Visit to a railway electrification contractor, plant and site managers present.

They need a gripping attachment for their 20 to 25 tonne excavators. It picks up steel masts lying beside the track, turns them upright and sets them on their foundation bolts. Today they use slings, with men under the load.

What they ask for:
- Rated load 4000 kg, at any reach. The usual mast is a 7.5 m universal column 254 x 254 x 107, 267 mm deep. Other sections go up to 700 mm wide.
- The grip must hold twice the load, also on a wet mast, and must not mark the galvanising.
- The driver may grip up to 300 mm off the balance point.
- Turning must be endless, with a quarter turn in under 10 s. Sideways tilt at least 25° each way.
- The distance from head to mast must extend by at least 400 mm. Setting it between jobs is good enough.
- No burst hose, lost power or single wrong button may release a mast.
- 40,000 grips over its life, outdoors in rain and ballast dust.
- For the trailer: at most 2.7 m along the mast and 2.4 m from excavator side to front, at normal reach. Mass at most 2.4 t, with everything that stays on the excavator's arm.

What it must fit:
- Two 80 mm bucket pins, 485 mm apart, on a dipper end up to 300 mm wide. They want to take the head off without driving those pins out.
- Auxiliary oil, 60 l/min at 210 bar, with a return line.
- 24 V through a 10 A fuse, and a CAN pair to the cab.

We expect about twenty a year. It is a middle-priced product: they compare prices, but downtime on a track possession costs them more. Their own workshop has to be able to grease it and change worn parts.

## Design

The load is 4000 × 9.81 = 39 kN. An upright mast hangs on friction alone, so grip comes first. Gripped 300 mm off balance, the load also asks 39.2 × 0.3 = 11.8 kNm of the turning drive.

**Gripping something that may be wet**

I grip at two levels, 1900 mm apart. A single pair of jaws with rolls 366 mm apart would have to take the 11.8 kNm as 32 kN at one end of a jaw. Over 1900 mm it is 6 kN.

Jaws on cross slides are the first idea. Each would need about 220 mm of travel for a 700 mm section, and the grip acts up to a metre in front of its slide. At a friction of 0.15 such a slide jams unless its guide is longer than 2 × 0.15 × 994 = 298 mm. Guide and travel for two jaws side by side come to 1030 mm, against 704 mm for a body with pivots. So the jaws sit on four swinging arms, each on a 70 mm greased pin with the jaw 550 mm from it. A pivot doesn't jam.

One cylinder per level drives one arm by its tail, and a link on 117 mm cranks moves the partner the opposite way. A cylinder for each arm, fed from one line, would let the mast drift sideways as its weight comes on. Bore 125 at 160 bar gives 196 kN. On a lever of about 250 mm that is 49 kNm for the pair, or 49 / 2 / 0.55 = 44.5 kN at each jaw; I count on 44. I assume friction of 0.7 dry and 0.35 wet for polyurethane on zinc. Four jaws then hold 4 × 44 × 0.7 = 123 kN dry, three times the load, but only 62 kN wet, 1.6 times. Lifting a mast off the ground, jaws down and 300 mm off balance, is worse: two jaws then hold 26 kN, 2.4 times over when dry and 1.2 times when wet.

Even in balance, twice the load when wet needs 56 kN a jaw, about 200 bar. The oil is there, but the arms would pay: edge pressure from the grip alone in the pivot bushes at full reach would rise from 160 to about 200 MPa, and the fatigue life would fall. But 160 bar leaves a lower wet rating, and I can't accept that where a mast may drop. The clamp cylinders need a larger bore, for 2 × 26 / 2 / 0.35 = 74 kN a jaw even at 700 mm, where the arms stand 23° open and a lever of 0.2 m now gives 196 × 0.2 / 2 / (0.55 × cos 23°) = 39 kN: at 160 bar at least 125 × √(74 / 39) = 172 mm. The body's plates, now 156 mm apart, must stand further apart for them, and pivots and cylinders further from the centre tube, which the barrels now clear by a few millimetres, with tubes, jaws and pivots sized to match; only 230 kg are left for the added mass.

Each jaw carries four grooved polyurethane rolls, bolted tight so that they cannot turn. It swivels 35° each way on its tube, so both ends of the jaw lie flat although the arm opens to 32°. At normal reach a round rest with 20 mm rubber pads sets the depth of the mast.

**Reach without hoses on the arms**

Each jaw sits on a 152.4 × 12.7 mm tube that slides in a sleeve, from 150 mm back to 450 mm out. Powered slides would put four more cylinders and their hoses on moving arms for a job done between sites. A spring plunger in holes 50 mm apart locks each tube, and a pry bar moves it. A tube is loaded most with the mast held level and off balance: half of one level's 26 kN then adds to the grip, 57 kN in all. At full reach the rolls stand 779 mm beyond the front guide: 57 kN × 0.779 m / 180,000 mm³ = 247 MPa in S355. The holes lie near the neutral axis of that bending. The front guide bush carries about 249 kN, or 29 MPa on its 152.4 × 56 mm, which suits phenolic laminate.

Arms and body are boxes: two 31.75 mm plates on a 76.2 mm core for an arm, two 19.05 mm plates 156 mm apart for the body. Their main plates are 450 HB steel, for the twist that the grip puts into them at full reach. The core of an arm runs round its lower window in one cut, so no seam ends there. The lower half of the frame is the upper half turned through 180°, so both use the same pieces.

**Turning and tilting four tonnes**

A pinion on a ring of 68 teeth gives a ratio of about 4. A 1100 Nm motor then makes some 4 kNm, and a further gearbox would stand out behind. A two-start worm gives 34 in one stage, with its motor lying across: 1100 × 34 × 0.48 = 18 kNm. At 17°/s the motor takes 48 l/min. A lead angle of 9.5° may not hold the load by itself, so the motor has a spring-applied brake. The crossed roller ring sees about 55 kNm from the load at full reach and 8 from the head, against 110. A rotary union with a slip ring makes the turning endless.

Tilt is worst with the jaws pointing straight down. The load centre is then 1.305 m from the hinge: at 25° that is 21.6 kNm, plus 10.7 for the off-balance grip and about 5 for the head. One 110 mm cylinder pulling on a 130 mm lever gives 21.6 kNm, too little. Two, one pushing while the other pulls, I could rate at 40, but full load with 400 mm of extra reach and an off-balance grip asks about 45. So both have a bore of 125 mm. They give 63 kNm in the middle and 59 at the 30° stops; I rate them at 52. Counterbalance valves hold them.

At 210 bar each tilt cylinder pushes with 258 kN, half of it on each side. That bends its 50 mm rod pin at 129 kN × 27.7 mm / 12,300 mm³ = 290 MPa, less than half of what 42CrMo4 bears. The rod lugs bend at about 200 MPa between the rails of the bracket's base. Each trunnion pin presses at most 4 × 129,000 / (50 × 31.75) = 325 MPa on the edge of its hole in the yoke plate, just under the 345 at which S355 yields.

**Coming off the excavator**

A coupler stays on the bucket pins, its cheeks 343 mm apart inside. The head hangs by its upper pin in two hooks, swings in, and a bolted latch shuts it. An excavator with other bucket pins then needs another coupler, not another head.

**Making twenty a year**

Nothing here pays for a mould or a die. Plates are cut by laser, plasma or flame and welded; round pieces are turned from bar or tube. This asks for flat pieces, few folds and stock thicknesses. Bores that must line up are bored after welding, except in the tilt rods' lugs, and the slewing ring's seats are faced then too. The arms' hard plate is preheated. The pins that joints swing on are 42CrMo4, induction-hardened and ground, in hardened bushes; those I make are 16MnCr5. Cylinders, motor, slewing ring with its worm, union, valves, plungers and bearings are bought.

**Oil, current and letting go**

DN16 hoses bring the oil through a filter to one manifold for tilt and rotation; a second, on the turning body, serves the clamps. Each clamp barrel carries its own pilot check valve, and an accumulator makes up for creep of the rolls; a hose-burst valve shuts its port on the barrel if the accumulator's hose fails. If current fails, the spools centre, the brake closes and the clamps stay locked. Opening takes two buttons in series, which alone feed the opening coils. The grip lamp needs both pressure and remaining travel.

Slewing ring, worm and motor go onto the yoke first, then tilt cylinders, bracket and valves. The body follows with its clamp valves, then each driven arm with its link and cylinder, then its partner. Hoses, hood and rest come next, then tubes and jaws, and the coupler last. Most pins come out in place, though the driven arm has to come out for its link's pin, and the pivots, links and hinge have grease nipples.

**Against the brief**

- Load 4000 kg: grip sufficient on paper for a dry mast only; the structure is to be proof-loaded.
- Twice the load: met dry on paper on the usual column, even jaws down and off balance, at 2.4 times. Not shown at 700 mm, where 2.1 times hangs on an assumed friction; the larger cylinders give 2 × 74 × 0.7 / 26 = 4. The friction is to be tested before their bore is fixed. Missed wet, at 1.2 and 1.1 times. Wet loads gripped off balance must stay under 2300 kg on the column and 2100 kg at 700 mm; in balance, under 3000 and 2800 kg.
- Sections: met at normal reach; with the jaws flat, the arms open to 267 + 2 × 550 × sin 32° = 850 mm, against 700. At full reach the arms and tubes give so much that I expect the lamp to need a section of about 300 mm, so the usual column misses there. The rolls must stand at least (300 − 267) / 2 = 16.5 mm further in on their jaws, and more if the stronger grip bends arms and tubes further.
- Off-balance grip: met for turning, 11.8 of 18 kNm. Quarter turn: met, 5.3 s. Endless: met.
- Tilt: met, 37 of 52 kNm at the required 25° and normal reach, and about 45 with full load, 400 mm of extra reach and an off-balance grip together; the stops are at 30°.
- Extra reach: met, 450 mm.
- No release by one fault: met by the circuit, to be tested. Galvanising: to be tested.
- 40,000 grips: I estimate 70,000 at normal reach but 14,000 at full reach, so the target holds only while no more than about 7,500 of the 40,000 are at full reach (7.5 / 14 + 32.5 / 70 = 1), and misses beyond that. Arm windows and seams get a yearly crack check. The arms must also be made stronger, until they last 40,000 grips at full reach with the larger clamp cylinders.
- Rain and ballast dust: not shown. The sleeves have wipers, the slewing ring a lip seal and the control box a gasket, but the arms' pivots have only their grease; their wear must be worked out and tested.
- Own workshop: greasing met, by the nipples. Rolls unbolt; changing the pressed and glued bushes, and taking out a driven arm, must be tried with workshop tools first.
- Size: met, 2.37 m by 2.11 m as drawn, which leaves the larger body at least 0.29 m either way. Mass: I estimate 2.17 t as drawn, over my budget of 1.9 t but within the 2.4 t; with the changes it is open, and to be weighed. Whatever they add beyond 230 kg must be saved elsewhere.
- Bucket pins, oil, current and CAN: met; the electrics draw 6.4 of the 10 A, and the supply cable carries the CAN pair. A 300 mm dipper end needs 21 mm of shims on each side, which must come with the coupler and aren't in the model yet.
- Cost: not costed; parts and labour must be priced before release.

I haven't drawn these changes into the model below. I won't release it without them.

design.py (build123d, millimetres) builds the pieces and their assembly, and ends with product, the parts list, where each made piece names the folder of its shop programs. Its other words: bodies: what moves as one, the first standing still; joins: how the copies of a body hold; joints: a tree, each at 0 in the pose drawn; stops: copies that meet at the end of a range; loops: pins that close a linkage; couples: gears, screws, belts and cables; cables: drawn only; order: each copy with the way it comes from, and how far; show: about six seconds of the product at work; stands: false if it is held, hung or bolted down; mounted: what a wall, door or bench holds; part_of: the larger machine; carries: the load of its use; yearly: how many are made in a year; spec: the ratings, loads, sizes and flows of such a product; drives: what moves each axis; tools: tool points with their payload. Part 1 of 4:

FILE: design.py
"""Excavator mast manipulator: coupler, tilt head, worm slew drive, centre body, four swinging arms with sliding tubes and roll jaws."""

import math
from functools import cache

from build123d import *


# x runs across, y from the excavator to the mast, z along the mast. Heights count from the rotation axis.
AXIS_Z = 2100
T3, T5, T6, T10, T13, T16, T19, T25, T32, T38, T51, T76 = 3.04, 4.76, 6.35, 9.53, 12.7, 15.88, 19.05, 25.4, 31.75, 38.1, 50.8, 76.2  # stock plate
PLAY, PRESS, BUSH_PRESS, GLUE_GAP, WELD_GAP = 0.08, 0.05, 0.08, 0.2, 0.2  # on the diameter
WELD_CHAMFER = 6  # for a seam that is dressed flush
EDGE_BREAK = 0.3  # on every cut edge that a hand meets: by the chamfer mill, in the tumbler or, where it is drawn, with a hand beveller

# ISO metric and ISO 228 threads
G14, G38, G12, G34 = 13.157, 16.662, 20.955, 26.441
PORT_NAMES = {G14: "G1/4", G38: "G3/8", G12: "G1/2", G34: "G3/4"}
PITCH = {3: 0.5, 5: 0.8, 6: 1, 8: 1.25, 10: 1.5, 12: 1.75, 16: 2, 20: 2.5, G14: 1.337, G38: 1.337, G12: 1.814, G34: 1.814}
TAP_DRILL = {3: 2.5, 5: 4.2, 6: 5, 8: 6.8, 10: 8.5, 12: 10.2, 16: 14, 20: 17.5, G14: 11.8, G38: 15, G12: 19, G34: 24.5}
CLEAR = {3: 3.4, 5: 5.5, 6: 6.6, 8: 9, 10: 11, 12: 13.5, 16: 17.5, 20: 22}
COUNTERBORE, SUNK = {8: 14, 10: 17.5, 12: 20}, 2.24  # a countersunk head is 2.24 d across
CAP_HEAD = {3: 5.5, 5: 8.5, 6: 10, 8: 13, 10: 16, 12: 18, 16: 24, 20: 30}
KEY = {3: 2.5, 5: 4, 6: 5, 8: 6, 10: 8, 12: 10, 16: 14, 20: 17}
SPANNER = {6: 10, 8: 13, 10: 16, 12: 18, 16: 24, 20: 30}
BOLT_HEAD = {6: 4, 8: 5.3, 10: 6.4, 12: 7.5, 16: 10, 20: 12.5}
NUT = {8: 6.8, 20: 18}
PORT = {G14: (19, 12), G38: (22, 12), G12: (27, 14), G34: (32, 16)}  # a fitting's width across flats, and its thread's length
HOSE = {6: (13, 9, 34), 10: (17, 11.5, 38), 12: (20, 13, 42), 16: (28, 16, 48)}  # by DN: outside, ferrule's radius, length of a straight end
LINER_WALL, LINER_T = 5, 20  # rubber in each hole that hoses and cables share

# Mast: UC 254 x 254 x 107
MAST_H, MAST_B, MAST_WEB, MAST_FLANGE, MAST_Y = 266.7, 258.8, 12.8, 20.5, 526
MAST_L = 2 * AXIS_Z  # a piece of the 7.5 m mast

# Centre body
BODY_GAP, BODY_X, BULGE_X, HORN_X, HORN_Z, LUG_R, LUG_BLEND = 156, 295, 324, 352, 405, 78, 40
BODY_MID, BODY_FRONT = T19 + BODY_GAP / 2, 2 * T19 + BODY_GAP
PIVOT_X, PIVOT_Z, PIVOT_D, PIVOT_RING = 250, 400, 70, (100, 78)
WALL_IN = 6 + T6 / 2  # from the plates' edge to the middle of the side wall
WALL = [(334, -373), (BODY_X - WALL_IN, -321), (BODY_X - WALL_IN, 190), (BULGE_X - WALL_IN, 226), (BULGE_X - WALL_IN, 337), (340, 367)]
COVER_L, COVER_W, COVER_SCREWS, COVER_FRAME, COVER_RIM = 229, 139, (204, 114), (286, 150), 23
HOSE_WINDOW, HOSE_WINDOW_D = (-184, 50), 92
SERVICE_D, NIPPLE_WAY_D = 66, 26  # holes in line with the pins inside the body, for a drift and for the grease gun
SENSOR, SENSOR_D, SENSOR_OUT, SENSOR_H = (148, 240), 18, 4, 42  # the driven arm's tail uncovers it 2.2 degrees past shut
NECK_D, NECK_HOLE_Y, NECK_HOLE_D = 273.05, -62, 76
CENTRE_W, CENTRE_H, CENTRE_WALL, CENTRE_CORNER, CENTRE_HOLE = 241.3, 152.4, 12.7, 25.4, 127  # the box tube that shares the neck's moment between both plates
HOOD_Y, HOOD_X, HOOD_Z, HOOD_TOP = -173, 278, 397, (170, 258)
HOOD_SIDE_Y, HOOD_END_Y, HOOD_CORNER = -65, -55, 547
HOOD_SCREW, HOOD_SCREW_Y, INSPECTION_D = 35, -13, 62
REST_D, REST_PAD, REST_POST_D, REST_POST_WALL, REST_FOOT_D, REST_HEAD_D = 410, 20, 165.1, 9.525, 260, 290
REST_FOOT_R, REST_HEAD_R, REST_PAD_R, REST_SPLIT = 108, 124, 180, 22.5
REST_PLATE_Y = MAST_Y - REST_PAD - T13 - T10

# Arms, about the pivot: u outward, v toward the tube
ARM_L, RING_R, HUB_R, HUB_D, HUB_SEAT = 550, 120, 68, 101.6, 82
ARM_GAP, ARM_W, ROOT_GAP = T76, T76 + 2 * T32, 1
ARM_SHUT, ARM_OPEN = -2.8, 32  # the travel below 0 takes up the give of arms and rolls
ARM_EDGE = [(0, 0, HUB_R), (42, 68, 8), (20, 160, -65), (8, 238, -90), (44, 371, -62), (0, ARM_L, RING_R), (-165, 288, 70), (-175, 180, 60)]
ARM_HOLE_D, ARM_HOLES = 16, [(-55, 361), (-90, 289), (-212, 280), (-214, 198)]
ARM_WINDOW = [(-139, 355, 26), (-112, 354, 36), (*ARM_HOLES[0], -21), (-69, 413, 22), (-106, 436, 26)]  # its edge goes round the hole beside it
# The core's edges stand off those of the plates, as a land for 10 mm fillet welds of matching strength, which taper toward the heel and leave the link's eye free
CORE_OUTER = [(30, 20), (36, 77, 3), (-36, 116, 30), (-107, 237, 100), (-5, 436), (-5, 460), (-40, 460), (-126, 270, 30)]
CORE_INNER = [(-185, 275, 40), (-90, 516), (-90, 560), (-113, 560, 3), (-223, 298, 70), (-223, 166, 55), (-166, 93, 3), (-100, 128), (-85, 80), (-40, 56), (-40, 10)]
STAY_L = ARM_W + 2 * T5 + 4
STAY, STAY_D, STAY_BORE = (-100, 110), 88.9, 69.85
CRANK, FOLLOWER_ANGLE, DRIVER_ANGLE = 117, 136.5, 255
LEVER, LEVER_ANGLE, LEVER_R = 255, 262, 52  # the driven arm's tail
LINK_PIN_D, PIN_SEAT, LINK_SEAT, LINK_EYE_R, LINK_W, LINK_T, LINK_BOSS = 50, 24, 60, 46, 62, 70, (92, 66)
ANCHOR = (-232, 150)  # the clamp cylinder's fixed pin
CLAMP_BORE, CLAMP_ROD, CLAMP_STROKE, CLAMP_SHUT = 125, 63, 140, 320
CLIP_T, CLIP_GROOVE, CLIP_SLOT, CLIP_EDGE = 2, 47, 2.15, 3.5  # DIN 471 50 x 2
KEEPER_DEPTH, KEEPER_W, KEEPER_SCREWS, KEEPER_EDGE = 9, 36, 56, 20
SLOT_W, SLOT_DEPTH, PIN_OVER, CLIP_PLAY = 10, KEEPER_DEPTH + 0.3, 20, 0.4
GREASE_DEPTH, GREASE_OVER, GREASE_WAY, GREASE_HOLE, NIPPLE_DEPTH, RECESS_D, RECESS = 70, 6, 9, 5, 9, 20, 11
PIVOT_GROOVES, ANCHOR_GROOVES, TILT_GROOVES = {"-Z": (45, 180)}, {"+Z": (50, 184)}, {"-Z": (48, 92), "+Z": (64, 112)}  # from the end that has the nipple
GREASE_GROOVE_W, GREASE_GROOVE_DEPTH, RELIEF_W, RELIEF_DEPTH = 7, 1.5, 3, 0.5

# Sleeves and tubes; the tube is drawn over a mandrel (ASTM A513 type 5), and true within 0.35 outside and inside
SLEEVE_D, SLEEVE_BORE, SLEEVE_SEAT, SLEEVE_Y, SLEEVE_L = 205, 171.45, 178, 8, 312
GUIDE_L, GUIDE_PLAY, WIPER_L = 56, 0.8, 8
LOCK_Y, LOCK_BOSS_D, LOCK_BOSS_L, LOCK_SEAT_D, LOCK_FLAT = 243, 40, 20, 42, 100
LOCK_D, LOCK_THREAD, LOCK_PITCH, LOCK_NOSE_D, LOCK_STROKE = 16, 24, 2, 22, 11
PLUG_Y, PLUG_FLAT, PLUG_SEAT_D = 262, 101.5, 24
TUBE_D, TUBE_WALL, TUBE_Y, TUBE_L, BORE_PLAY = 152.4, 12.7, -478, 1178, 0.4
TUBE_BORE, TUBE_END = TUBE_D - 2 * TUBE_WALL, TUBE_Y + TUBE_L
SLIDE_IN, SLIDE_OUT, GROOVE_W, GROOVE_DEPTH = 150, 450, 16.5, 6  # the groove keys the tube and ends its travel
INDEX_STEP, PRY_HOLES = 50, (2, 4)  # the plunger stands in one of a row of holes; those beside the sleeve take the bar that pries the tube along
TAIL_CAP_D, NOSE_CAP_D, CAP_SCREW_R = 181, 204, 50
STUB_D, STUB_FLANGE, STUB_L, STUB_BORE = 120, 12, 161, 76.2
COLLAR_D, COLLAR_SEAT, COLLAR_L, JAW_BUSH_L = 171, 125, STUB_L - 1, 50
COLLAR_Y, NOSE_Y = TUBE_END + STUB_FLANGE + 0.5, TUBE_END + STUB_FLANGE + STUB_L
STUB_PLAY, BRAKE_TOP, BRAKE_D, BRAKE_L = 0.2, COLLAR_D / 2 - 0.5, 13.8, 10.5  # a set screw squeezes a plug on the stub, and keeps the jaw where it is set
SWIVEL, STOP_R, STOP_ANGLE, STOP_D, STOP_DEPTH, STOP_SEAT = 35, 74, 45, 10, 12, 12

# Jaws, about the tube: u outward
ROLL_D, ROLL_L, CORE_D, ROLL_BORE, ROLL_V, JAW_Y = 102, 96, 57, 21, 183, 526
ROLL_U = MAST_H / 2 + ROLL_D / 2 - PIVOT_X
TREAD_W, TREAD_DEPTH, TREAD_STEP, TREADS = 1.1, 2, 12, 7  # fine grooves let the water out from under a roll
JAW_TUBE, JAW_TUBE_D, JAW_TUBE_WALL, JAW_TUBE_Y = (15, 125), 53.975, 9.525, 517
YOKE_BOLT = (90, -28)  # a screw and nut that only shut a spare tapped hole

# Slew drive
WORM_Y, MODULE, TEETH, STARTS, WORM_D, BACKLASH = -298, 6, 68, 2, 73, 0.6
HELIX = math.degrees(math.asin(STARTS * MODULE / WORM_D))
WHEEL_R = TEETH * MODULE / math.cos(math.radians(HELIX)) / 2
WORM_Z, WORM_LEAD = WHEEL_R + WORM_D / 2, STARTS * 2 * math.pi * WHEEL_R / TEETH
WORM_THREAD_L, WORM_SHAFT_D, WORM_DEPTH = 130, 58, 2.2 * MODULE
WHEEL_FACE, WHEEL_L, WHEEL_HUB_D, WHEEL_TIP = 56, 94, 392, 216
WHEEL_Y = WORM_Y - WHEEL_FACE / 2
RACE_D, ROLLER_D, RACE_GAP, RACE_L, RACE_BORE = 300, 25, 2, 72, 206
RACE_BOLT_R, WHEEL_BOLT_R, SLEW_BOLTS, DOWEL_D = 121, 173, 18, 12
HOUSING_D, HOUSING_BORE, HOUSING_L, SEAL_D = 490, 440, 110, 404
HOUSING_Y = WORM_Y - HOUSING_L / 2
BACK_T, SEAT_R, FACING = 21, 165, 1  # the ring's three seats are faced after welding
BACK_STOCK, SEAT_Y = (T25 - BACK_T) / 2, WORM_Y - RACE_L / 2 - BACK_T
RACE_GREASE_R, RACE_GREASE_ANGLE, RACE_GREASE_D, SPOT_D, SPOT = 143, 180, 6, 18, 4  # from the disc's rim to the raceway
DRAIN, DRAIN_D, BACK_TOOLING_R = (80, 194), 10, 195
BARREL_D, BARREL_BORE, BARREL_L, WORM_CAP_T, MOTOR_CAP_T, WORM_CAP_SPIGOT, WORM_CAP_R, WORM_CAP_GRIP = 168, 88.9, 374, 20, 32, 5, 70, 9.5
SHIM_T = 1  # chosen at the bench to leave the taper bearings 0.05 of end play
BEARING_BORE, BEARING_OD, BEARING_T, BEARING_B, BEARING_C = 45, 100, 27.25, 25, 18  # 31309
BEARING_X, WINDOW_W = BARREL_L / 2 - WORM_CAP_SPIGOT - SHIM_T, 90
BEARING_SEAT, WINDOW_R = BEARING_X - BEARING_T - 2, WORM_Z - WINDOW_W / 2
MOTOR_PILOT, MOTOR_RECESS, MOTOR_SCREWS, MOTOR_SHAFT, MOTOR_FLANGE = 82.55, 8, 106.4, 32, 18  # SAE A
SPLINE_TIP, SPLINE_ROOT, SPLINE_TEETH, SPLINE_L = 31.4, 27, 14, 50  # ANSI B92.1, 1 1/4 inch, pitch 12/24
FLANGE_Y, FLANGE_T, FLANGE_D, FLANGE_SPIGOT = WHEEL_Y + WHEEL_L, 26, 400, 6
UNION_PILOT, UNION_FOOT, UNION_FOOT_R, UNION_DRIVE_R, UNION_NOSE_Y = 90, 14, 84, 54, -22
NOSE_D, NOSE_FLAT, NOSE_FLOAT, SHOULDER_GAP, TORQUE_BUSH_D = 74, 34, 3, 2, 22  # the swivel's rotor floats; two rubber bushes turn it

# Tilt head
TILT_Y, TILT_D, TILT_SEAT, TILT, TILT_BOSS_D, TILT_BUSH_L = -650, 70, 82, 30, 116, 56
TILT_TUBE_D, TILT_TUBE_WALL = 101.6, 9.525  # the hinge's tube ties both yoke plates, so that they share the weight
DISC_D, DISC_T, SHELL_L = 470, 30, 54
DISC_Y = SEAT_Y - DISC_T
YOKE_X, YOKE_Z, YOKE_TOP, TILT_FLANGE = 250, 145, 145 + T32, 3
TILT_BOSS_Z = YOKE_Z - T25
TILT_ARM, TRUNNION_Y, ROD_PIN_Y, TRUNNION_HEAD, TRUNNION_SCREW_R = 130, -462, -748, 8, 35
TRUNNION_L, TRUNNION_GREASE, ROD_PIN_PLAY = 80, 64, 0.2
HOSE_SLOT, HOSE_SLOT_AT, TANK_HOLE_D, TANK_HOLE_Y, TANK_LEAN = (110, 52), (155, -543), 38, -475, 5
TILT_BORE, TILT_ROD, TILT_STROKE, TILT_SHUT, TILT_EYE_W = 125, 45, 140, 207, 56
GUARD_Y, GUARD_KNEE, GUARD_TIP, GUARD_SCREWS = -440, -530, (226, -585), [(222, -458), (222, -494)]
GUARD_WASHER, WELD_NUT_HOLE = 1.6, 10.5  # DIN 929 M8; a washer packs each tab, or as many as the welded yoke asks
GUARD_Z = YOKE_Z - GUARD_WASHER
ROOF_Z, ROOF_X, POST_D, POSTS = 416, 140, 19.05, [(-205, -482), (-150, -400), (122, -400)]
POST_L = ROOF_Z - T5 - YOKE_TOP

# Top bracket and coupler
BASE_Y, BASE_X, BASE_Z, BASE_WINDOW = -720, 250, 330, (416, 360)
STOP_EAR = (162, 138)  # the yoke plates meet an ear in each corner of the window at full tilt
BASE_BACK, SIDE_X = BASE_Y - T51, BASE_X - T38
BASE_TOOLING = 464, 610  # four holes hold the base while its edges are broken; sides, gussets and foot shut them
HITCH_Y, HITCH_Z, HITCH_D, HITCH_SPIGOT, HITCH_SOCKET, LOBE_R = -917, 310, 70, 50, 18, 70
LUG_Z, TILT_SHIM = 182, 2  # the shims are chosen to the welded lugs
CHEEK_X, CHEEK_FRONT, CHEEK_TOP = SIDE_X - 2.5, -816, 365
CHEEK_IN = CHEEK_X - T38
DIPPER_PINS, DIPPER_D, DIPPER_CAP_D, DIPPER_SCREW_R = [(-1130, 90), (-1107, -395)], 80, 92, 22
DIPPER_LOCK_D, DIPPER_LOCK_DEPTH, DIPPER_LOCK_L = 16.5, 10, 60  # a set screw through each cheek stops each pin turning
CHEEK_SLOT, CHEEK_SLOTS = (44, 20), [(-1008, -8), (-1008, -96)]
HITCH_PLAY, BRIDGE_Y, BELLY = 0.5, -1013, (-250, 190)
LATCH_Y, LATCH_W, LATCH, LATCH_BOLTS = HITCH_Y + HITCH_D / 2 + HITCH_PLAY, 320, (-345, -110), [(80, -140), (-80, -140)]
TOOLING_D, TOOLING_HOLES = 6.6, [(-900, 180), (-900, -180), (-1199, 60), (-1197, -110)]  # the holes hold a cheek for boring

# Valve gear; the valve faces are ISO 4401 size 03
BLOCK_L, BLOCK_W, BLOCK_H, BLOCK_SCREWS, STATION = 110, 90, 82, (90, 68), 23.5
P_Z, T_Z, AB_Z, OIL_D, VALVE_H = 20, 47, 68, 7, 42
FACE_PORTS = {"P": (21.5, 25.9), "T": (21.5, 5.1), "A": (12.7, 15.5), "B": (30.2, 15.5)}  # as the standard gives them, on the manifold's face with y running down
FACE_SCREWS, FACE_MIDDLE, BYPASS_H = [(0, 0), (40.5, -0.75), (40.5, 31.75), (0, 31)], (20.25, 15.5), 50
HEAD_BLOCK_Y, CLAMP_BLOCK_Z = -484, 215
ELBOW_Z, ELBOW_X = 20, 48
STORE, STORE_H, STORE_Z, STORE_SCREW, STORES = 60, 70, 48, 21, [(20, -190, 0), (-20, -296, 180)]  # accumulator blocks
BOX_L, BOX_W, BOX_H, BOX_WALL, BOX_FLOOR, BOX_CORNER = 174, 146, 64, 6, 10, 9
BOARD_L, BOARD_W, BOARD_T, BOARD_Z, BOARD_SCREWS = 124, 112, 1.6, 24, (114, 102)
GLAND_Z, GLAND_STEP, GASKET_T, SOCKET_X, SEALED_HOLE = 37, 34, 1.5, 38, 8.5


def polar(radius, angle, centre=(0, 0)):
    return centre[0] + radius * math.cos(math.radians(angle)), centre[1] + radius * math.sin(math.radians(angle))


def ring_of(radius, count, start=0):
    return [polar(radius, start + 360 * k / count) for k in range(count)]


def corners_of(length, width):
    return [(x * length / 2, y * width / 2) for x in (1, -1) for y in (1, -1)]


def on_station(x, y):
    """A point of the standard's valve face, seen from above with the spool along y."""
    return y - FACE_MIDDLE[1], x - FACE_MIDDLE[0]


VALVE_PORTS, VALVE_SCREWS = {name: on_station(*p) for name, p in FACE_PORTS.items()}, [on_station(*p) for p in FACE_SCREWS]
FOLLOWER_PIN, DRIVER_PIN, LEVER_PIN = polar(CRANK, FOLLOWER_ANGLE), polar(CRANK, DRIVER_ANGLE), polar(LEVER, LEVER_ANGLE)
LINK_FROM, LINK_TO = (-PIVOT_X - FOLLOWER_PIN[0], PIVOT_Z + FOLLOWER_PIN[1]), (PIVOT_X + DRIVER_PIN[0], PIVOT_Z + DRIVER_PIN[1])
ROD_END = (PIVOT_X + LEVER_PIN[0], PIVOT_Z + LEVER_PIN[1])
LINK_L, CLAMP_L, TILT_L = math.dist(LINK_FROM, LINK_TO), math.dist(ANCHOR, ROD_END), TRUNNION_Y - ROD_PIN_Y
RACE_DOWELS = ring_of(RACE_BOLT_R, 2)
RACE_GREASE, TORQUE_BUSHES = polar(RACE_GREASE_R, RACE_GREASE_ANGLE), ring_of(UNION_DRIVE_R, 2, 90)
RACE_BOLTS = [p for k, p in enumerate(ring_of(RACE_BOLT_R, SLEW_BOLTS)) if k % (SLEW_BOLTS // 2)]
SEAL_SCREWS = [polar((HOUSING_D + HOUSING_BORE) / 4, a) for a in range(-45, 226, 30)]
PAD_BOLTS = [polar(REST_PAD_R, REST_SPLIT * k) for k in range(1, 8)]


def keeper_holes(pin_d):
    return [(s * KEEPER_SCREWS / 2, pin_d / 2 - KEEPER_DEPTH + KEEPER_EDGE) for s in (1, -1)]


# ---------------------------------------------------------------- sketching aids


def closed(arcs):
    """A face from corners (start, middle, end); a sharp corner has no middle."""
    edges = []
    for (start, middle, end), following in zip(arcs, arcs[1:] + arcs[:1]):
        if middle is not None:
            edges.append(Edge.make_three_point_arc(start, middle, end))
        if (following[0] - end).length > 1e-6:
            edges.append(Edge.make_line(end, following[0]))
    face = Face(Wire(edges))
    return face if face.normal_at().Z > 0 else -face


def outline(*corners):
    """A polygon through (x, y); a third number rounds that corner."""
    points, arcs = [Vector(c[0], c[1]) for c in corners], []
    for k, (p, c) in enumerate(zip(points, corners)):
        a, b = (points[k - 1] - p).normalized(), (points[(k + 1) % len(points)] - p).normalized()
        r, half = c[2] if len(c) > 2 else 0, math.radians(a.get_angle(b)) / 2
        arcs.append((p + a * (r / math.tan(half)), p + (a + b).normalized() * (r / math.sin(half) - r) if r else None, p + b * (r / math.tan(half))))
    return closed(arcs)


def section(*corners):
    """The half section (r, z) of a turned piece; a third number chamfers that corner."""
    points, cut = [Vector(c[0], c[1]) for c in corners], []
    for k, (p, c) in enumerate(zip(points, corners)):
        cut += [p + (q - p).normalized() * c[2] for q in (points[k - 1], points[(k + 1) % len(points)])] if len(c) > 2 else [p]
    return outline(*((p.X, p.Y) for p in cut))


def belt(*circles):
    """The outline that runs anticlockwise round circles (x, y, r); a negative radius is a hollow."""
    normals = [math.degrees(math.atan2(b[1] - a[1], b[0] - a[0]) - math.acos((a[2] - b[2]) / math.dist(a[:2], b[:2]))) for a, b in zip(circles, circles[1:] + circles[:1])]
    arcs = []
    for k, (x, y, r) in enumerate(circles):
        first, last = normals[k - 1], normals[k]
        sweep = (last - first) % 360 if r > 0 else -((first - last) % 360)
        arcs.append(tuple(Vector(polar(r, first + sweep * f, (x, y))) for f in (0, 0.5, 1)))
    return closed(arcs)


def strip(line, thickness, radius):
    """The edge view of a bent strip along its middle line, with that inside radius."""
    points, sides = [Vector(p) for p in line], ([], [])
    ways = [(b - a).normalized() for a, b in zip(points, points[1:])]
    for p, before, after in zip(points, ways[:1] + ways, ways + ways[-1:]):
        out = Vector(0, 0, 1).cross(before + after) / (1 + before.dot(after)) * (thickness / 2)
        turn = before.cross(after).Z
        for side, sign in zip(sides, (1, -1)):
            q = p + out * sign
            side.append((q.X, q.Y, 0 if abs(turn) < 1e-9 else radius if turn * sign > 0 else radius + thickness))
    return outline(*sides[0], *sides[1][::-1])


def folded(facets, bends, thickness, radius, broken=False):
    """Folded sheet inside its facets (corners anticlockwise from outside). bends: pairs of facets; other shared edges are open seams. broken: on both faces of each free edge."""
    facets = [[Vector(p) for p in f] for f in facets]
    normals = [Face(Wire.make_polygon(f)).normal_at() for f in facets]
    solids, hinges = [], {}
    for i, (points, normal) in enumerate(zip(facets, normals)):
        lines = []
        for a, b in zip(points, points[1:] + points[:1]):
            other = next((j for j, f in enumerate(facets) if j != i and a in f and b in f), None)
            bent = (i, other) in bends or (other, i) in bends
            half = 0 if other is None else math.tan(math.radians(normal.get_angle(normals[other])) / 2)
            back = (radius + thickness) * half if bent else thickness * half + 0.2 * bool(half)
            inward = normal.cross(b - a).normalized()
            lines.append((a + inward * back, inward, other if bent else None))
        trimmed = []
        for (p, n, _), (q, m, _) in zip(lines[-1:] + lines, lines):
            along = normal.cross(n)
            trimmed.append(p + along * ((q - p).dot(m) / along.dot(m)))
        hinges.update({(i, line[2]): (a, b) for line, a, b in zip(lines, trimmed, trimmed[1:] + trimmed[:1])})
        leaf = Solid.extrude(Face(Wire.make_polygon(trimmed)), normal * -thickness)
        free = [e for e in leaf.edges() if any(other is None and all(abs((e @ u - p).dot(n)) < 1e-4 for u in (0, 1)) for p, n, other in lines) and abs((e % 0).dot(normal)) < 0.5]
        solids.append(leaf.chamfer(EDGE_BREAK, None, free) if broken else leaf)
    for i, j in bends:
        a, b = hinges[i, j]
        along, down = (b - a).normalized(), normals[i] * -thickness
        low, high = sorted((p - a).dot(along) for p in hinges[j, i])
        a, b = a + along * max(low, 0), a + along * min(high, (b - a).length)
        axis = Axis(a - normals[i] * (radius + thickness), normals[i].cross(normals[j]))
        section = Face(Wire.make_polygon([a, b, b + down, a + down]))
        solids.append(Solid.revolve(section, normals[i].get_angle(normals[j]), axis))
        if broken:  # the break stops short of a bend
            solids.append(Solid.extrude(section, normals[i].cross(along) * EDGE_BREAK))
    return solids[0].fuse(*solids[1:], tol=1e-4).clean()


def drilled(*steps, point=140):
    """What drills of (diameter, depth) take out below z = 0, the last with its point."""
    points, top = [(0, 0)], 0
    for d, depth in steps:
        points += [(d / 2, -top), (d / 2, -depth)]
        top = depth
    points.append((0, -top - steps[-1][0] / 2 / math.tan(math.radians(point / 2))))
    return Solid.revolve(Plane.XZ * outline(*points), 360, Axis.Z)


def tapped(d, depth):
    return drilled((d, depth), (TAP_DRILL[d], depth + 3 * PITCH[d]))


def plate(face, thickness, *holes):
    """A flat piece on z = 0, with through holes (diameter, centres)."""
    with BuildPart() as piece:
        with BuildSketch():
            add(face)
            for d, centres in holes:
                with Locations(*centres):
                    Circle(d / 2, mode=Mode.SUBTRACT)
        extrude(amount=thickness)
    return piece.part


def dressed(blank):
    """A flat piece that neither vise nor tumbler takes, with its outline broken on both faces."""
    with BuildPart() as piece:
        add(blank)
        ends = piece.faces().filter_by(Axis.Z).sort_by(Axis.Z)
        chamfer(ends[0].outer_wire().edges() + ends[-1].outer_wire().edges(), EDGE_BREAK)
    return piece.part


def disc(d):
    return Face(Wire.make_circle(d / 2))


def oblong(length, width, radius=0):
    return outline(*((x * length / 2, y * width / 2, radius) for x, y in ((1, 1), (-1, 1), (-1, -1), (1, -1))))


def turned(*corners):
    with BuildPart() as piece:
        with BuildSketch(Plane.XZ):
            add(section(*corners))
        revolve(axis=Axis.Z)
    return piece.part


def hollow(outside, bore, length, edge=1):
    return turned((bore / 2, 0, edge), (outside / 2, 0, edge), (outside / 2, length, edge), (bore / 2, length, edge))


def sawn(outside, wall, length):
    return plate(disc(outside), length, (outside - 2 * wall, [(0, 0)]))


def bent(line, thickness, radius, width):
    with BuildPart() as piece:
        extrude(strip(line, thickness, radius), amount=width / 2, both=True)
    return piece.part


def slot(length, width):
    return oblong(length, width, min(length, width) / 2)


def liner(length, width):
    """A rubber ring that is glued into a hole or slot of that size."""
    with BuildPart() as ring:
        with BuildSketch():
            for less, mode in (GLUE_GAP, Mode.ADD), (2 * LINER_WALL, Mode.SUBTRACT):
                add(slot(length - less, width - less) if length > width else disc(width - less), mode=mode)
        extrude(amount=LINER_T)
    return ring.part


CENTRE, UP = [(0, 0)], (Align.CENTER, Align.CENTER, Align.MIN)


# ---------------------------------------------------------------- pins and bushes


def flanged_bush(bore, seat, length, flange_d, flange_t):
    """Bored large by what it closes as it is pressed in, with a relief for the grinding wheel under its flange."""
    r, inside = (seat + BUSH_PRESS) / 2, (bore + BUSH_PRESS) / 2
    neck = [(r, -RELIEF_W), (r - RELIEF_DEPTH, -RELIEF_W), (r - RELIEF_DEPTH, 0)]
    return turned((inside, flange_t, 0.6), (inside, -length, 0.6), (r, -length, 1), *neck, (flange_d / 2, 0), (flange_d / 2, flange_t, 0.5))


def grease_way(r, depth, recess=0):
    """M10 x 1 for a nipple in a pin's end at z = 0, and the drillings that lead out toward -y at that depth."""
    steps = [(RECESS_D, recess)] * bool(recess) + [(10, recess + NIPPLE_DEPTH), (GREASE_WAY, depth + GREASE_OVER)]
    return drilled(*steps) + Pos(0, -r, -depth) * Rot(90, 0, 0) * drilled((GREASE_HOLE, r))


def kept_pin(d, grip, grooves, side=0):
    """Through a grip from z = 0, with a slot for the keeper plate beyond it. Its grease grooves lie on a side that carries no load."""
    r, length = (d - PLAY) / 2, grip + PIN_OVER
    ends = {"-Z": Rot(180, 0, 0), "+Z": Pos(0, 0, length) * Rot(0, 0, 180)}
    with BuildPart() as pin:
        add(turned((0, 0), (r, 0, 2), (r, length, 2), (0, length)))
        with Locations((0, d / 2 - SLOT_DEPTH, grip + (T10 - SLOT_W) / 2)):
            Box(d, d, SLOT_W, align=(Align.CENTER, Align.MIN, Align.MIN), mode=Mode.SUBTRACT)
        for end, (near, far) in grooves.items():
            with Locations(Rot(0, 0, side) * ends[end]):
                add(grease_way(r, GREASE_DEPTH), mode=Mode.SUBTRACT)
                with Locations(Pos(0, GREASE_GROOVE_DEPTH - r, -(near + far) / 2) * Rot(90, 0, 0)):
                    add(plate(slot(GREASE_GROOVE_W, far - near), 2 * GREASE_GROOVE_DEPTH), mode=Mode.SUBTRACT)
    return pin.part


def clipped_end(grip):
    return grip / 2 + CLIP_PLAY + CLIP_SLOT + CLIP_EDGE


def clipped_pin(grip, play):
    """About z = 0, with a circlip groove beyond each end of its grip, a press seat for the upper plate and a sunk nipple in its lower end."""
    r, seat, a, tip = (LINK_PIN_D - play) / 2, (LINK_PIN_D + PRESS) / 2, grip / 2 + CLIP_PLAY, clipped_end(grip)
    end = [(CLIP_GROOVE / 2, a), (CLIP_GROOVE / 2, a + CLIP_SLOT), (r, a + CLIP_SLOT), (r, tip, 1), (0, tip)]
    with BuildPart() as pin:
        add(turned(*((c[0], -c[1], *c[2:]) for c in end[::-1]), (r, -a), (r, a - PIN_SEAT - 1), (seat, a - PIN_SEAT), (seat, a), *end))
        with Locations(Pos(0, 0, -tip) * Rot(180, 0, 0)):
            add(grease_way(r, tip, RECESS), mode=Mode.SUBTRACT)
    return pin.part


PIVOT_GRIP, TILT_GRIP, ROD_GRIP = T16 + BODY_FRONT + T13, 2 * (LUG_Z + T38), TILT_EYE_W + 2 + 2 * T25
HUB_FLANGE, HUB_BUSH_L, LINK_FLANGE, LINK_BUSH_L = 7, 66, 2, 33


def make_pivot_pin():
    return kept_pin(PIVOT_D, PIVOT_GRIP, PIVOT_GROOVES)


def make_anchor_pin():
    return kept_pin(LINK_PIN_D, BODY_FRONT, ANCHOR_GROOVES)


def make_tilt_pin():
    return kept_pin(TILT_D, TILT_GRIP, TILT_GROOVES, side=-90)


def make_link_pin():
    return clipped_pin(ARM_W, PLAY)


def make_rod_pin():
    return clipped_pin(ROD_GRIP, ROD_PIN_PLAY)


def make_keeper():
    return plate(Pos(0, KEEPER_W / 2) * oblong(KEEPER_SCREWS + 30, KEEPER_W, 5), T10, (CLEAR[10], [(s * KEEPER_SCREWS / 2, KEEPER_EDGE) for s in (1, -1)]))


def make_pivot_bush():  # the grip presses 90 MPa at its edge, 160 at full reach
    return flanged_bush(PIVOT_D, HUB_SEAT, HUB_BUSH_L, 100, HUB_FLANGE)


def make_link_bush():  # the grease comes out of the pin between each pair
    return flanged_bush(LINK_PIN_D, LINK_SEAT, LINK_BUSH_L, 74, LINK_FLANGE)


def make_tilt_bush():
    return flanged_bush(TILT_D, TILT_SEAT, TILT_BUSH_L, 112, TILT_FLANGE)


# ---------------------------------------------------------------- coupler; its plates lie in (y, z)


def make_coupler_cheek():
    """The bracket's upper pin hangs in the hook; its lower pin swings into the mouth and bears on the back of it."""
    (_, upper), lower, seat = DIPPER_PINS[0], DIPPER_PINS[1], HITCH_D / 2 + HITCH_PLAY
    mouth = [(HITCH_Y + 10, -385, 12), (HITCH_Y + 10, -HITCH_Z - seat - 2), (HITCH_Y, -HITCH_Z - seat - 2), (HITCH_Y, seat - HITCH_Z), (CHEEK_FRONT, seat + 22 - HITCH_Z, 12)]
    hook = [(CHEEK_FRONT, 350, 35), (HITCH_Y + seat, 350, 12), (HITCH_Y + seat, HITCH_Z), (HITCH_Y - seat, HITCH_Z), (HITCH_Y - seat, CHEEK_TOP, 8)]
    with BuildPart() as cheek:
        with BuildSketch():
            add(outline((-1090, CHEEK_TOP, 10), (-1172, 205, 40), (-1222, upper + 50, 70), (-1212, -150, 200), (lower[0] - 85, lower[1] - 88, 84),
                        (lower[0] + 50, lower[1] - 84, 80), (-985, -402, 15), *mouth, *hook))
            with Locations((HITCH_Y, HITCH_Z)):
                Circle(seat, mode=Mode.SUBTRACT)
            with Locations((HITCH_Y, -HITCH_Z - 1)):
                SlotCenterToCenter(2, 2 * seat, rotation=90, mode=Mode.SUBTRACT)
            with Locations(*DIPPER_PINS):
                Circle(DIPPER_D / 2, mode=Mode.SUBTRACT)
            with Locations(*TOOLING_HOLES):
                Circle(TOOLING_D / 2, mode=Mode.SUBTRACT)
            with Locations(*CHEEK_SLOTS):
                SlotOverall(*CHEEK_SLOT, mode=Mode.SUBTRACT)
        extrude(amount=T38)
        with Locations(*(Pos(y, z, T38 / 2) * Rot(0, -90, 0) for y, z in DIPPER_PINS)):
            Cylinder(8, DIPPER_D / 2 + DIPPER_LOCK_L, align=UP, mode=Mode.SUBTRACT)
    return cheek.part


def make_coupler_rib():
    return dressed(plate(outline((-1176, 192, 6), (-1219, 138, 60), (-1209, -150, 150), (-1200, -322, 6), (-1140, -305, 6), (-1143, -190, 20), (-1182, -150, 30), (-1190, 125, 40), (-1160, 170, 6)), T19))


def make_coupler_boss():
    return plate(disc(152), T13, (DIPPER_CAP_D + 2, CENTRE))


def make_coupler_belly():
    return plate(Pos(0, sum(BELLY) / 2) * oblong(2 * CHEEK_IN, BELLY[1] - BELLY[0], 3), T25, (20, LATCH_BOLTS))


def make_coupler_bridge():
    return plate(oblong(2 * CHEEK_IN, 110, 3), T25)


def make_coupler_latch():  # closes both mouths in front of the lower pin
    return dressed(plate(Pos(0, sum(LATCH) / 2) * oblong(LATCH_W, LATCH[1] - LATCH[0], 20), T38, (CLEAR[20], LATCH_BOLTS)))


DIPPER_LOCKS = [Pos(DIPPER_LOCK_DEPTH - DIPPER_D / 2, 0, s * (CHEEK_X - T38 / 2)) * Rot(0, -90, 0) for s in (1, -1)]


def make_dipper_pin():  # the excavator's 80 mm bucket pin
    r = (DIPPER_D - PLAY) / 2
    with BuildPart() as pin:
        add(turned((0, -CHEEK_X), (r, -CHEEK_X, 2), (r, CHEEK_X, 2), (0, CHEEK_X)))
        with Locations(Pos(0, 0, CHEEK_X), Rot(0, 180, 0) * Pos(0, 0, CHEEK_X)), Locations(*ring_of(DIPPER_SCREW_R, 3, 30)):
            add(tapped(12, 24), mode=Mode.SUBTRACT)
        with Locations(*DIPPER_LOCKS):
            Cylinder(DIPPER_LOCK_D / 2, 2 * DIPPER_LOCK_DEPTH, align=UP, mode=Mode.SUBTRACT)
    return pin.part


def make_dipper_cap():
    with BuildPart() as cap:
        add(turned((0, 0), (DIPPER_CAP_D / 2, 0, 1), (DIPPER_CAP_D / 2, 24, 3), (0, 24)))
        with Locations((0, 0, 24)), Locations(*ring_of(DIPPER_SCREW_R, 3, 30)):
            CounterBoreHole(CLEAR[12] / 2, COUNTERBORE[12] / 2, 13)
    return cap.part


# ---------------------------------------------------------------- top bracket


def make_bracket_base():
    (x, z), (ear_x, ear_z) = (size / 2 for size in BASE_WINDOW), STOP_EAR
    quarter = [(x, ear_z, 20), (ear_x, ear_z, 8), (ear_x, z, 8)]
    half = [*quarter, *((-a, b, r) for a, b, r in quarter[::-1])]
    with BuildPart() as base:
        with BuildSketch():
            RectangleRounded(2 * BASE_X, 2 * BASE_Z, 5)
            add(outline(*half, *((-a, -b, r) for a, b, r in half)), mode=Mode.SUBTRACT)  # for the tilt rods
            with Locations(*corners_of(*BASE_TOOLING)):
                Circle(TOOLING_D / 2, mode=Mode.SUBTRACT)
        extrude(amount=T51)
    return base.part


def make_bracket_side():
    """The sockets for the pins are in the upper face; the outline is the same above and below."""
    with BuildPart() as side:
        with BuildSketch():
            add(outline((BASE_BACK, HITCH_Z + LOBE_R - 4, 12), (HITCH_Y, HITCH_Z + LOBE_R), (HITCH_Y - 31, HITCH_Z), (HITCH_Y - 31, -HITCH_Z), (HITCH_Y, -HITCH_Z - LOBE_R), (BASE_BACK, 4 - HITCH_Z - LOBE_R, 12)))
            with Locations((HITCH_Y, HITCH_Z), (HITCH_Y, -HITCH_Z)):
                Circle(LOBE_R)
        extrude(amount=T38)
        with Locations((HITCH_Y, HITCH_Z, T38), (HITCH_Y, -HITCH_Z, T38)):
            add(drilled((HITCH_SPIGOT, HITCH_SOCKET), point=118), mode=Mode.SUBTRACT)
    return dressed(side.part)


def make_bracket_pin():
    spigot, end = (HITCH_SPIGOT - WELD_GAP) / 2, SIDE_X + HITCH_SOCKET - 1
    half = [(HITCH_D / 2, SIDE_X, WELD_CHAMFER), (spigot, SIDE_X), (spigot, end, 1), (0, end)]
    return turned(*((c[0], -c[1], *c[2:]) for c in half[::-1]), *half)


def make_tilt_lug():
    foot = BASE_Y - TILT_Y
    with BuildPart() as lug:
        with BuildSketch():
            add(belt((-120, foot, 15), (120, foot, 15), (0, 0, 68)))
            split(bisect_by=Plane.XZ.offset(-foot), keep=Keep.BOTTOM)
            Circle(TILT_D / 2, mode=Mode.SUBTRACT)
            with Locations(Rot(0, 0, 180)), Locations(*keeper_holes(TILT_D)):
                Circle(5, mode=Mode.SUBTRACT)
        extrude(amount=T38)
    return lug.part


def make_rod_lug():
    rail, back = BASE_WINDOW[0] / 2 - 0.5, BASE_BACK - ROD_PIN_Y
    half = [(SIDE_X, -62, 3), (SIDE_X, back), (rail, back), (rail, 16), (TILT_ARM + 8, 43, 40)]
    return plate(outline(*half, *((-c[0], *c[1:]) for c in half[::-1])), T25, (LINK_PIN_D, [(TILT_ARM, 0), (-TILT_ARM, 0)]))


def make_bracket_gusset():
    return plate(outline((0, 0), (0, -68), (8, -68), (62, -8), (62, 0)), T19)


def make_bracket_foot():
    return plate(outline((-BASE_X + 10, 0), (BASE_X - 10, 0), (BASE_X - 10, 40, 15), (BASE_X - 45, 100, 25), (45 - BASE_X, 100, 25), (10 - BASE_X, 40, 15)), T38)


# ---------------------------------------------------------------- yoke and guards


DISC_NIPPLE = Pos(*polar(DISC_D / 2 - SPOT, RACE_GREASE_ANGLE), DISC_T / 2) * Rot(0, 0, RACE_GREASE_ANGLE) * Rot(0, 90, 0)
DISC_GREASE = DISC_D / 2 - SPOT - RACE_GREASE_R


def make_yoke_disc():
    with BuildPart() as piece:
        add(hollow(DISC_D, UNION_PILOT, DISC_T))
        for d, centres in (16, RACE_BOLTS), (DOWEL_D, RACE_DOWELS), (10, ring_of(UNION_FOOT_R, 4, 45)), (G12, [DRAIN]):
            with Locations(*centres):
                Hole(d / 2)
        with Locations(DISC_NIPPLE * Pos(0, 0, SPOT)):
            add(drilled((SPOT_D, SPOT), (10, SPOT + NIPPLE_DEPTH), (GREASE_WAY, SPOT + DISC_GREASE)), mode=Mode.SUBTRACT)
        with Locations((*RACE_GREASE, DISC_T)):
            add(drilled((RACE_GREASE_D, DISC_T / 2), point=118), mode=Mode.SUBTRACT)
    return piece.part


def make_yoke_plate():
    """Each rear edge lies flat on the bracket's base at full tilt."""
    reach, slope = TILT_Y - BASE_Y, math.radians(TILT)
    stop_edge = lambda x: (x, TILT_Y + x * math.tan(slope) - reach / math.cos(slope))
    with BuildPart() as piece:
        with BuildSketch():
            half = [(176, DISC_Y), (176, DISC_Y - 4), (YOKE_X, -453, 10), (YOKE_X, -532, 40), (*stop_edge(212), 30)]
            add(outline(*half, (*stop_edge(0), reach), *((-c[0], *c[1:]) for c in half[::-1])))
            with Locations((0, TILT_Y)):
                Circle(TILT_SEAT / 2, mode=Mode.SUBTRACT)
            for s in 1, -1:
                with Locations((s * TILT_ARM, TRUNNION_Y)):
                    Circle(LINK_PIN_D / 2, mode=Mode.SUBTRACT)
                    with Locations(*ring_of(TRUNNION_SCREW_R, 2)):
                        Circle(4, mode=Mode.SUBTRACT)
                with Locations((s * HOSE_SLOT_AT[0], HOSE_SLOT_AT[1])):
                    SlotOverall(*HOSE_SLOT, mode=Mode.SUBTRACT)
                with Locations(*((s * x, y) for x, y in GUARD_SCREWS)):
                    Circle(CLEAR[8] / 2, mode=Mode.SUBTRACT)
            with Locations((0, DISC_Y)):
                RectangleRounded(44, 84, 12, mode=Mode.SUBTRACT)
            with Locations((BLOCK_W / 2 + ELBOW_Z, TANK_HOLE_Y)):
                Circle(TANK_HOLE_D / 2, mode=Mode.SUBTRACT)
            with Locations((0, HEAD_BLOCK_Y)), Locations(*corners_of(*BLOCK_SCREWS[::-1])):
                Circle(4, mode=Mode.SUBTRACT)
        extrude(amount=T32)
    return piece.part


def make_tilt_boss():
    return plate(disc(TILT_BOSS_D), T25, (TILT_SEAT, CENTRE))


def make_tilt_tube():
    return sawn(TILT_TUBE_D, TILT_TUBE_WALL, 2 * TILT_BOSS_Z)


def make_slot_liner():
    return liner(*HOSE_SLOT)


SHELL_R = DISC_D / 2 - 1
SHELL_ANGLE = 2 * math.degrees(math.asin((YOKE_Z - 0.2) / SHELL_R))


def make_yoke_shell():
    with BuildPart() as shell:
        with BuildSketch(Plane.XZ.rotated((0, 0, -SHELL_ANGLE / 2))):
            with Locations((SHELL_R, 0)):
                Rectangle(T10, SHELL_L, align=(Align.MAX, Align.MIN))
        revolve(axis=Axis.Z, revolution_arc=SHELL_ANGLE)
    return shell.part


def make_trunnion_pin():
    r = (LINK_PIN_D - PLAY) / 2
    with BuildPart() as pin:
        add(turned((0, -TRUNNION_L), (r, -TRUNNION_L, 2), (r, -RELIEF_W), (r - RELIEF_DEPTH, -RELIEF_W), (r - RELIEF_DEPTH, 0), (47, 0), (47, TRUNNION_HEAD, 1), (0, TRUNNION_HEAD)))
        with Locations((0, 0, TRUNNION_HEAD)), Locations(*ring_of(TRUNNION_SCREW_R, 2)):
            CounterSinkHole(CLEAR[8] / 2, SUNK * 8 / 2, counter_sink_angle=90)
        with Locations(Pos(0, 0, TRUNNION_HEAD) * Rot(0, 0, 90)):
            add(grease_way(r, TRUNNION_GREASE), mode=Mode.SUBTRACT)
    return pin.part


def make_cylinder_guard():
    x, z, tab = YOKE_X, GUARD_Z, YOKE_X - 42
    face = [(x, GUARD_Y, -z), (x, GUARD_Y, z), (x, GUARD_KNEE, z), (x, GUARD_KNEE, -z)]
    facets = [face, [face[3], face[2], (*GUARD_TIP, z - 14), (*GUARD_TIP, 14 - z)],
              [face[2], face[1], (tab, GUARD_Y, z), (tab, GUARD_KNEE + 22, z)], [face[0], face[3], (tab, GUARD_KNEE + 22, -z), (tab, GUARD_Y, -z)]]
    with BuildPart() as guard:
        add(folded(facets, [(0, 1), (0, 2), (0, 3)], T5, 5))
        with Locations(*GUARD_SCREWS):
            Hole(WELD_NUT_HOLE / 2)
    return guard.part


def make_top_guard(broken=True):
    x, z = ROOF_X, ROOF_Z
    edge = [(x, -505, z), (x, -372, z)]
    facets = [[*edge, (-225, -372, z), (-225, -505, z), (-60, -660, z), (126, -660, z)], [*edge[::-1], (x, -505, 374), (x, -462, 370), (x, -447, 337), (x, -285, 337)]]
    with BuildPart() as guard:
        add(folded(facets, [(0, 1)], T5, 5, broken))
        with Locations(*((px, py, z) for px, py in POSTS)):
            Hole(CLEAR[8] / 2, T5)
    return guard.part


def make_guard_post():
    with BuildPart() as post:
        Cylinder(POST_D / 2, POST_L, align=(Align.CENTER, Align.CENTER, Align.MIN))
        with Locations((0, 0, POST_L)):
            add(tapped(8, 16), mode=Mode.SUBTRACT)
    return post.part


# ---------------------------------------------------------------- slew drive; rings have z along the rotation axis and the worm at -y


def make_housing_ring():
    with BuildPart() as ring:
        add(turned((HOUSING_BORE / 2, 0, WELD_CHAMFER), (HOUSING_D / 2, 0, 1), (HOUSING_D / 2, HOUSING_L, 1), (HOUSING_BORE / 2, HOUSING_L, 1)))
        with Locations((0, -WINDOW_R, HOUSING_L / 2)):  # the worm's window
            Box(HOUSING_D, 100, WINDOW_W, align=(Align.CENTER, Align.MAX, Align.CENTER), mode=Mode.SUBTRACT)
        with Locations((0, 0, HOUSING_L)), Locations(*SEAL_SCREWS):
            add(tapped(8, 13), mode=Mode.SUBTRACT)
    return ring.part


def back_blank(behind=0):
    r, front = (HOUSING_BORE - WELD_GAP) / 2, BACK_T + BACK_STOCK
    return turned((RACE_BORE / 2, -behind), (r, -behind), (r, front, 4), (RACE_BORE / 2, front))


BACK_TOOLING = ring_of(BACK_TOOLING_R, 3, 30)  # these holes hold it for facing; the yoke disc shuts them


def make_housing_back():
    with BuildPart() as back:
        add(back_blank())
        with Locations((0, 0, BACK_T)):
            Cylinder(SEAT_R, BACK_STOCK, align=UP, mode=Mode.SUBTRACT)
        for d, centres in (CLEAR[16], RACE_BOLTS), (DOWEL_D, RACE_DOWELS), (RACE_GREASE_D, [RACE_GREASE]), (DRAIN_D, [DRAIN]), (TOOLING_D, BACK_TOOLING):
            with Locations(*centres):
                Hole(d / 2)
    return back.part


BARREL_NIPPLE = Pos(1 - BARREL_D / 2, 0, 0) * Rot(0, -90, 0)  # over the thread


def make_worm_barrel():
    """Along z, with its saddle for the housing ring toward +x."""
    end, seat = BARREL_L / 2, BEARING_SEAT
    half = [(BARREL_D / 2, end, 1), (BEARING_OD / 2, end, 0.5), (BEARING_OD / 2, seat), (BARREL_BORE / 2, seat)]
    with BuildPart() as barrel:
        add(turned(*half, *((c[0], -c[1], *c[2:]) for c in half[::-1])))
        with Locations(Pos(WORM_Z, 0, 0) * Rot(90, 0, 0)):
            Cylinder((HOUSING_D + WELD_GAP) / 2, 2 * BARREL_D, mode=Mode.SUBTRACT)
        with Locations(Pos(0, 0, end), Rot(180, 0, 0) * Pos(0, 0, end)), Locations(*WORM_CAP_SCREWS):
            add(tapped(10, 13), mode=Mode.SUBTRACT)
        with Locations(BARREL_NIPPLE * Pos(0, 0, 1)):
            add(drilled((SPOT_D, 1), (10, 1 + NIPPLE_DEPTH), (GREASE_WAY, BARREL_D / 2)), mode=Mode.SUBTRACT)
    return barrel.part


CAP_WEB = -3, 6
WORM_CAP_SCREWS = ring_of(WORM_CAP_R, 16, 11.25)[1:-1]  # none where the saddle thins the wall


def worm_cap(thickness, *centre):
    spigot = (BEARING_OD - PLAY) / 2
    with BuildPart() as cap:
        add(turned((spigot, -WORM_CAP_SPIGOT, 0.8), (spigot, 0), (BARREL_D / 2, 0, 0.5), (BARREL_D / 2, thickness, 1.5), *centre))
        with Locations((0, 0, thickness)), Locations(*WORM_CAP_SCREWS):
            CounterBoreHole(CLEAR[10] / 2, COUNTERBORE[10] / 2, thickness - WORM_CAP_GRIP)
    return cap.part


def make_blind_cap():
    return worm_cap(WORM_CAP_T, (47, WORM_CAP_T, 1), (47, CAP_WEB[1]), (5, CAP_WEB[1]), (5, CAP_WEB[0]), (39, CAP_WEB[0]), (39, -WORM_CAP_SPIGOT))


def make_motor_cap():
    floor = MOTOR_CAP_T - MOTOR_RECESS
    with BuildPart() as cap:
        add(worm_cap(MOTOR_CAP_T, (MOTOR_PILOT / 2, MOTOR_CAP_T, 0.8), (MOTOR_PILOT / 2, floor), (39, floor), (39, -WORM_CAP_SPIGOT)))
        with Locations((0, 0, MOTOR_CAP_T)), Locations(*ring_of(MOTOR_SCREWS / 2, 2, 90)):
            add(tapped(12, 20), mode=Mode.SUBTRACT)
    return cap.part


WORM_END, DRIVE_END, JOURNAL_D = BEARING_X - BEARING_T + BEARING_B, BARREL_L / 2 + MOTOR_CAP_T - MOTOR_RECESS, BEARING_BORE + 0.02

def spline(play=0):
    """The flanks are drawn straight."""
    tooth = [(SPLINE_ROOT, -9.5), (SPLINE_TIP, -4), (SPLINE_TIP, 4), (SPLINE_ROOT, 9.5)]
    return outline(*(polar(d / 2 + play, 360 * k / SPLINE_TEETH + a) for k in range(SPLINE_TEETH) for d, a in tooth))


def worm_blank():
    journal, nose = JOURNAL_D / 2, BEARING_BORE / 2 - 0.5
    half = [(WORM_D / 2 + MODULE, WORM_THREAD_L / 2, 3), (WORM_SHAFT_D / 2, WORM_THREAD_L / 2), (WORM_SHAFT_D / 2, BEARING_X - BEARING_T), (journal, BEARING_X - BEARING_T)]
    return turned((0, WORM_END), (journal, WORM_END, 1), *half[::-1], *((c[0], -c[1], *c[2:]) for c in half), (journal, -WORM_END), (nose, -WORM_END - 1), (nose, -DRIVE_END, 1), (0, -DRIVE_END))


WORM_ROOT = WORM_D / 2 + MODULE - WORM_DEPTH
WORM_GAP = WORM_LEAD / STARTS / 2 - 2 * (WORM_D / 2 - WORM_ROOT) * math.tan(math.radians(20))  # at the root


def make_worm():
    rise = WORM_DEPTH + 1
    flank = WORM_GAP / 2 + rise * math.tan(math.radians(20))
    gap = Plane.XZ * outline((WORM_ROOT, -WORM_GAP / 2), (WORM_ROOT + rise, -flank), (WORM_ROOT + rise, flank), (WORM_ROOT, WORM_GAP / 2))
    turn = Solid.sweep(gap, Wire([Edge.make_helix(WORM_LEAD, WORM_LEAD, WORM_D / 2)]), is_frenet=True)
    with BuildPart() as worm:
        add(worm_blank())
        for k in range(-6, 4):
            with Locations((0, 0, (k + 0.5) * WORM_LEAD / STARTS)):
                add(turn, mode=Mode.SUBTRACT)
        extrude(Pos(0, 0, -DRIVE_END) * spline(0.1), amount=SPLINE_L + 4, mode=Mode.SUBTRACT)
    return worm.part


ROLLER_TIP = ROLLER_D / math.sqrt(2)


def wheel_blank():
    bore, middle = RACE_D / 2 + RACE_GAP, WHEEL_FACE / 2
    with BuildPart() as blank:
        with BuildSketch(Plane.XZ):
            add(section((bore, 0, 1), (WHEEL_TIP, 0), (WHEEL_TIP, WHEEL_FACE), (WHEEL_HUB_D / 2, WHEEL_FACE), (WHEEL_HUB_D / 2, WHEEL_L, 2), (bore, WHEEL_L, 1)))
            with Locations((RACE_D / 2, middle)):
                RegularPolygon(ROLLER_TIP, 4, mode=Mode.SUBTRACT)
            with Locations((WORM_Z, middle)):  # the throat
                Circle(WORM_D / 2 - MODULE, mode=Mode.SUBTRACT)
        revolve(axis=Axis.Z)
    return blank.part


def make_worm_wheel():
    """The outer ring of the bought slewing ring. Its flanks wrap round the worm; they are drawn as a plain helix."""
    pressure = math.atan(math.tan(math.radians(20)) / math.cos(math.radians(HELIX)))
    base, root, tip = WHEEL_R * math.cos(pressure), WHEEL_R - 1.25 * MODULE, WHEEL_TIP + 0.3
    involute = lambda a: math.tan(a) - a
    half = lambda r: math.degrees(math.pi / 2 / TEETH + BACKLASH / 2 / WHEEL_R - involute(pressure) + involute(math.acos(base / r)))
    twist = math.degrees(WHEEL_FACE * math.tan(math.radians(HELIX)) / WHEEL_R)
    sides = [[Vector(polar(r, s * half(r))) for r in (root, WHEEL_R, tip)] for s in (-1, 1)]
    gap = closed([tuple(sides[0]), tuple(sides[1][::-1])])
    more = (WHEEL_FACE + 2) / WHEEL_FACE
    cutter = Solid.make_loft([Pos(0, 0, WHEEL_FACE * (0.5 + f * more)) * Rot(0, 0, twist * f * more) * gap.outer_wire() for f in (-0.5, 0, 0.5)])
    with BuildPart() as wheel:
        add(wheel_blank())
        with PolarLocations(0, TEETH):
            add(cutter, mode=Mode.SUBTRACT)
        with Locations((0, 0, WHEEL_L)), Locations(*ring_of(WHEEL_BOLT_R, SLEW_BOLTS)):
            add(tapped(16, 28), mode=Mode.SUBTRACT)
    return wheel.part


def make_inner_race():  # about z = 0, with its crossed rollers as one ring
    bore, r, end, tip = RACE_BORE / 2, RACE_D / 2 - RACE_GAP, RACE_L / 2, ROLLER_TIP - 0.15
    with BuildPart() as race:
        add(turned((bore, -end, 1), (r, -end, 1), (r, -tip - RACE_GAP), (RACE_D / 2 + tip, 0), (r, tip + RACE_GAP), (r, end, 1), (bore, end, 1)))
        for d, centres in (CLEAR[16], RACE_BOLTS), (DOWEL_D, RACE_DOWELS):
            with Locations(*centres):
                Hole(d / 2)
        with Locations(Pos(*RACE_GREASE, -end) * Rot(180, 0, 0)):
            add(drilled((RACE_GREASE_D, end)), mode=Mode.SUBTRACT)
    return race.part


def make_seal_cover():
    return plate(disc(HOUSING_D - 2), T6, (SEAL_D, CENTRE), (CLEAR[8], SEAL_SCREWS))


# ---------------------------------------------------------------- centre body; its plates lie in (x, z)


FLANGE_BORE, FLANGE_PILOT = NOSE_D + 2 * NOSE_FLOAT, RACE_D + 2 * RACE_GAP - PLAY


def flange_blank(stock=0):
    spigot, bore = FLANGE_PILOT / 2, FLANGE_BORE / 2
    return turned((bore, 0, 1), (spigot - 12, 0), (spigot - 12, -FLANGE_SPIGOT), (spigot, -FLANGE_SPIGOT, 1), (spigot, -stock),
                  (FLANGE_D / 2, -stock, 1 + stock), (FLANGE_D / 2, FLANGE_T, 1), (bore, FLANGE_T, 1))


def make_neck_flange():
    with BuildPart() as flange:
        add(flange_blank())
        for d, centres in (CLEAR[16], ring_of(WHEEL_BOLT_R, SLEW_BOLTS)), (TORQUE_BUSH_D, TORQUE_BUSHES):
            with Locations(*centres):
                Hole(d / 2)
    return flange.part


NECK_L = -FLANGE_Y - FLANGE_T


def make_neck_tube():
    with BuildPart() as neck:
        add(sawn(NECK_D, T16, NECK_L))
        with Locations(Pos(0, 0, NECK_L + NECK_HOLE_Y) * Rot(0, 90, 0)):
            Hole(NECK_HOLE_D / 2)
    return neck.part


def make_neck_liner():
    return liner(NECK_HOLE_D, NECK_HOLE_D)


def make_window_liner():
    return liner(HOSE_WINDOW_D, HOSE_WINDOW_D)


def both_ends(points):
    return [(s * x, s * z) for s in (1, -1) for x, z in points]


def body_face():
    half = [(PIVOT_X, -HORN_Z), (HORN_X, -HORN_Z, 3), (HORN_X, -380, 5), (BODY_X, -318, 15), (BODY_X, 187, 15), (BULGE_X, 223, 15), (BULGE_X, 334, 15), (HORN_X, 367, 5), (HORN_X, HORN_Z, 3), (PIVOT_X, HORN_Z),
            (PIVOT_X, PIVOT_Z), (-PIVOT_X, PIVOT_Z)]
    with BuildSketch() as face:
        add(outline(*half, *((-c[0], -c[1], *c[2:]) for c in half)))
        with Locations(*PIVOTS):
            Circle(LUG_R)
        fillet([v for v in face.vertices() if abs(v.X) < PIVOT_X - LUG_R + 1], LUG_BLEND)
    return face.sketch.face()


PIVOTS = corners_of(2 * PIVOT_X, 2 * PIVOT_Z)
STORE_BOLTS = [(STORE_SCREW, STORE_SCREW), (-STORE_SCREW, -STORE_SCREW)]
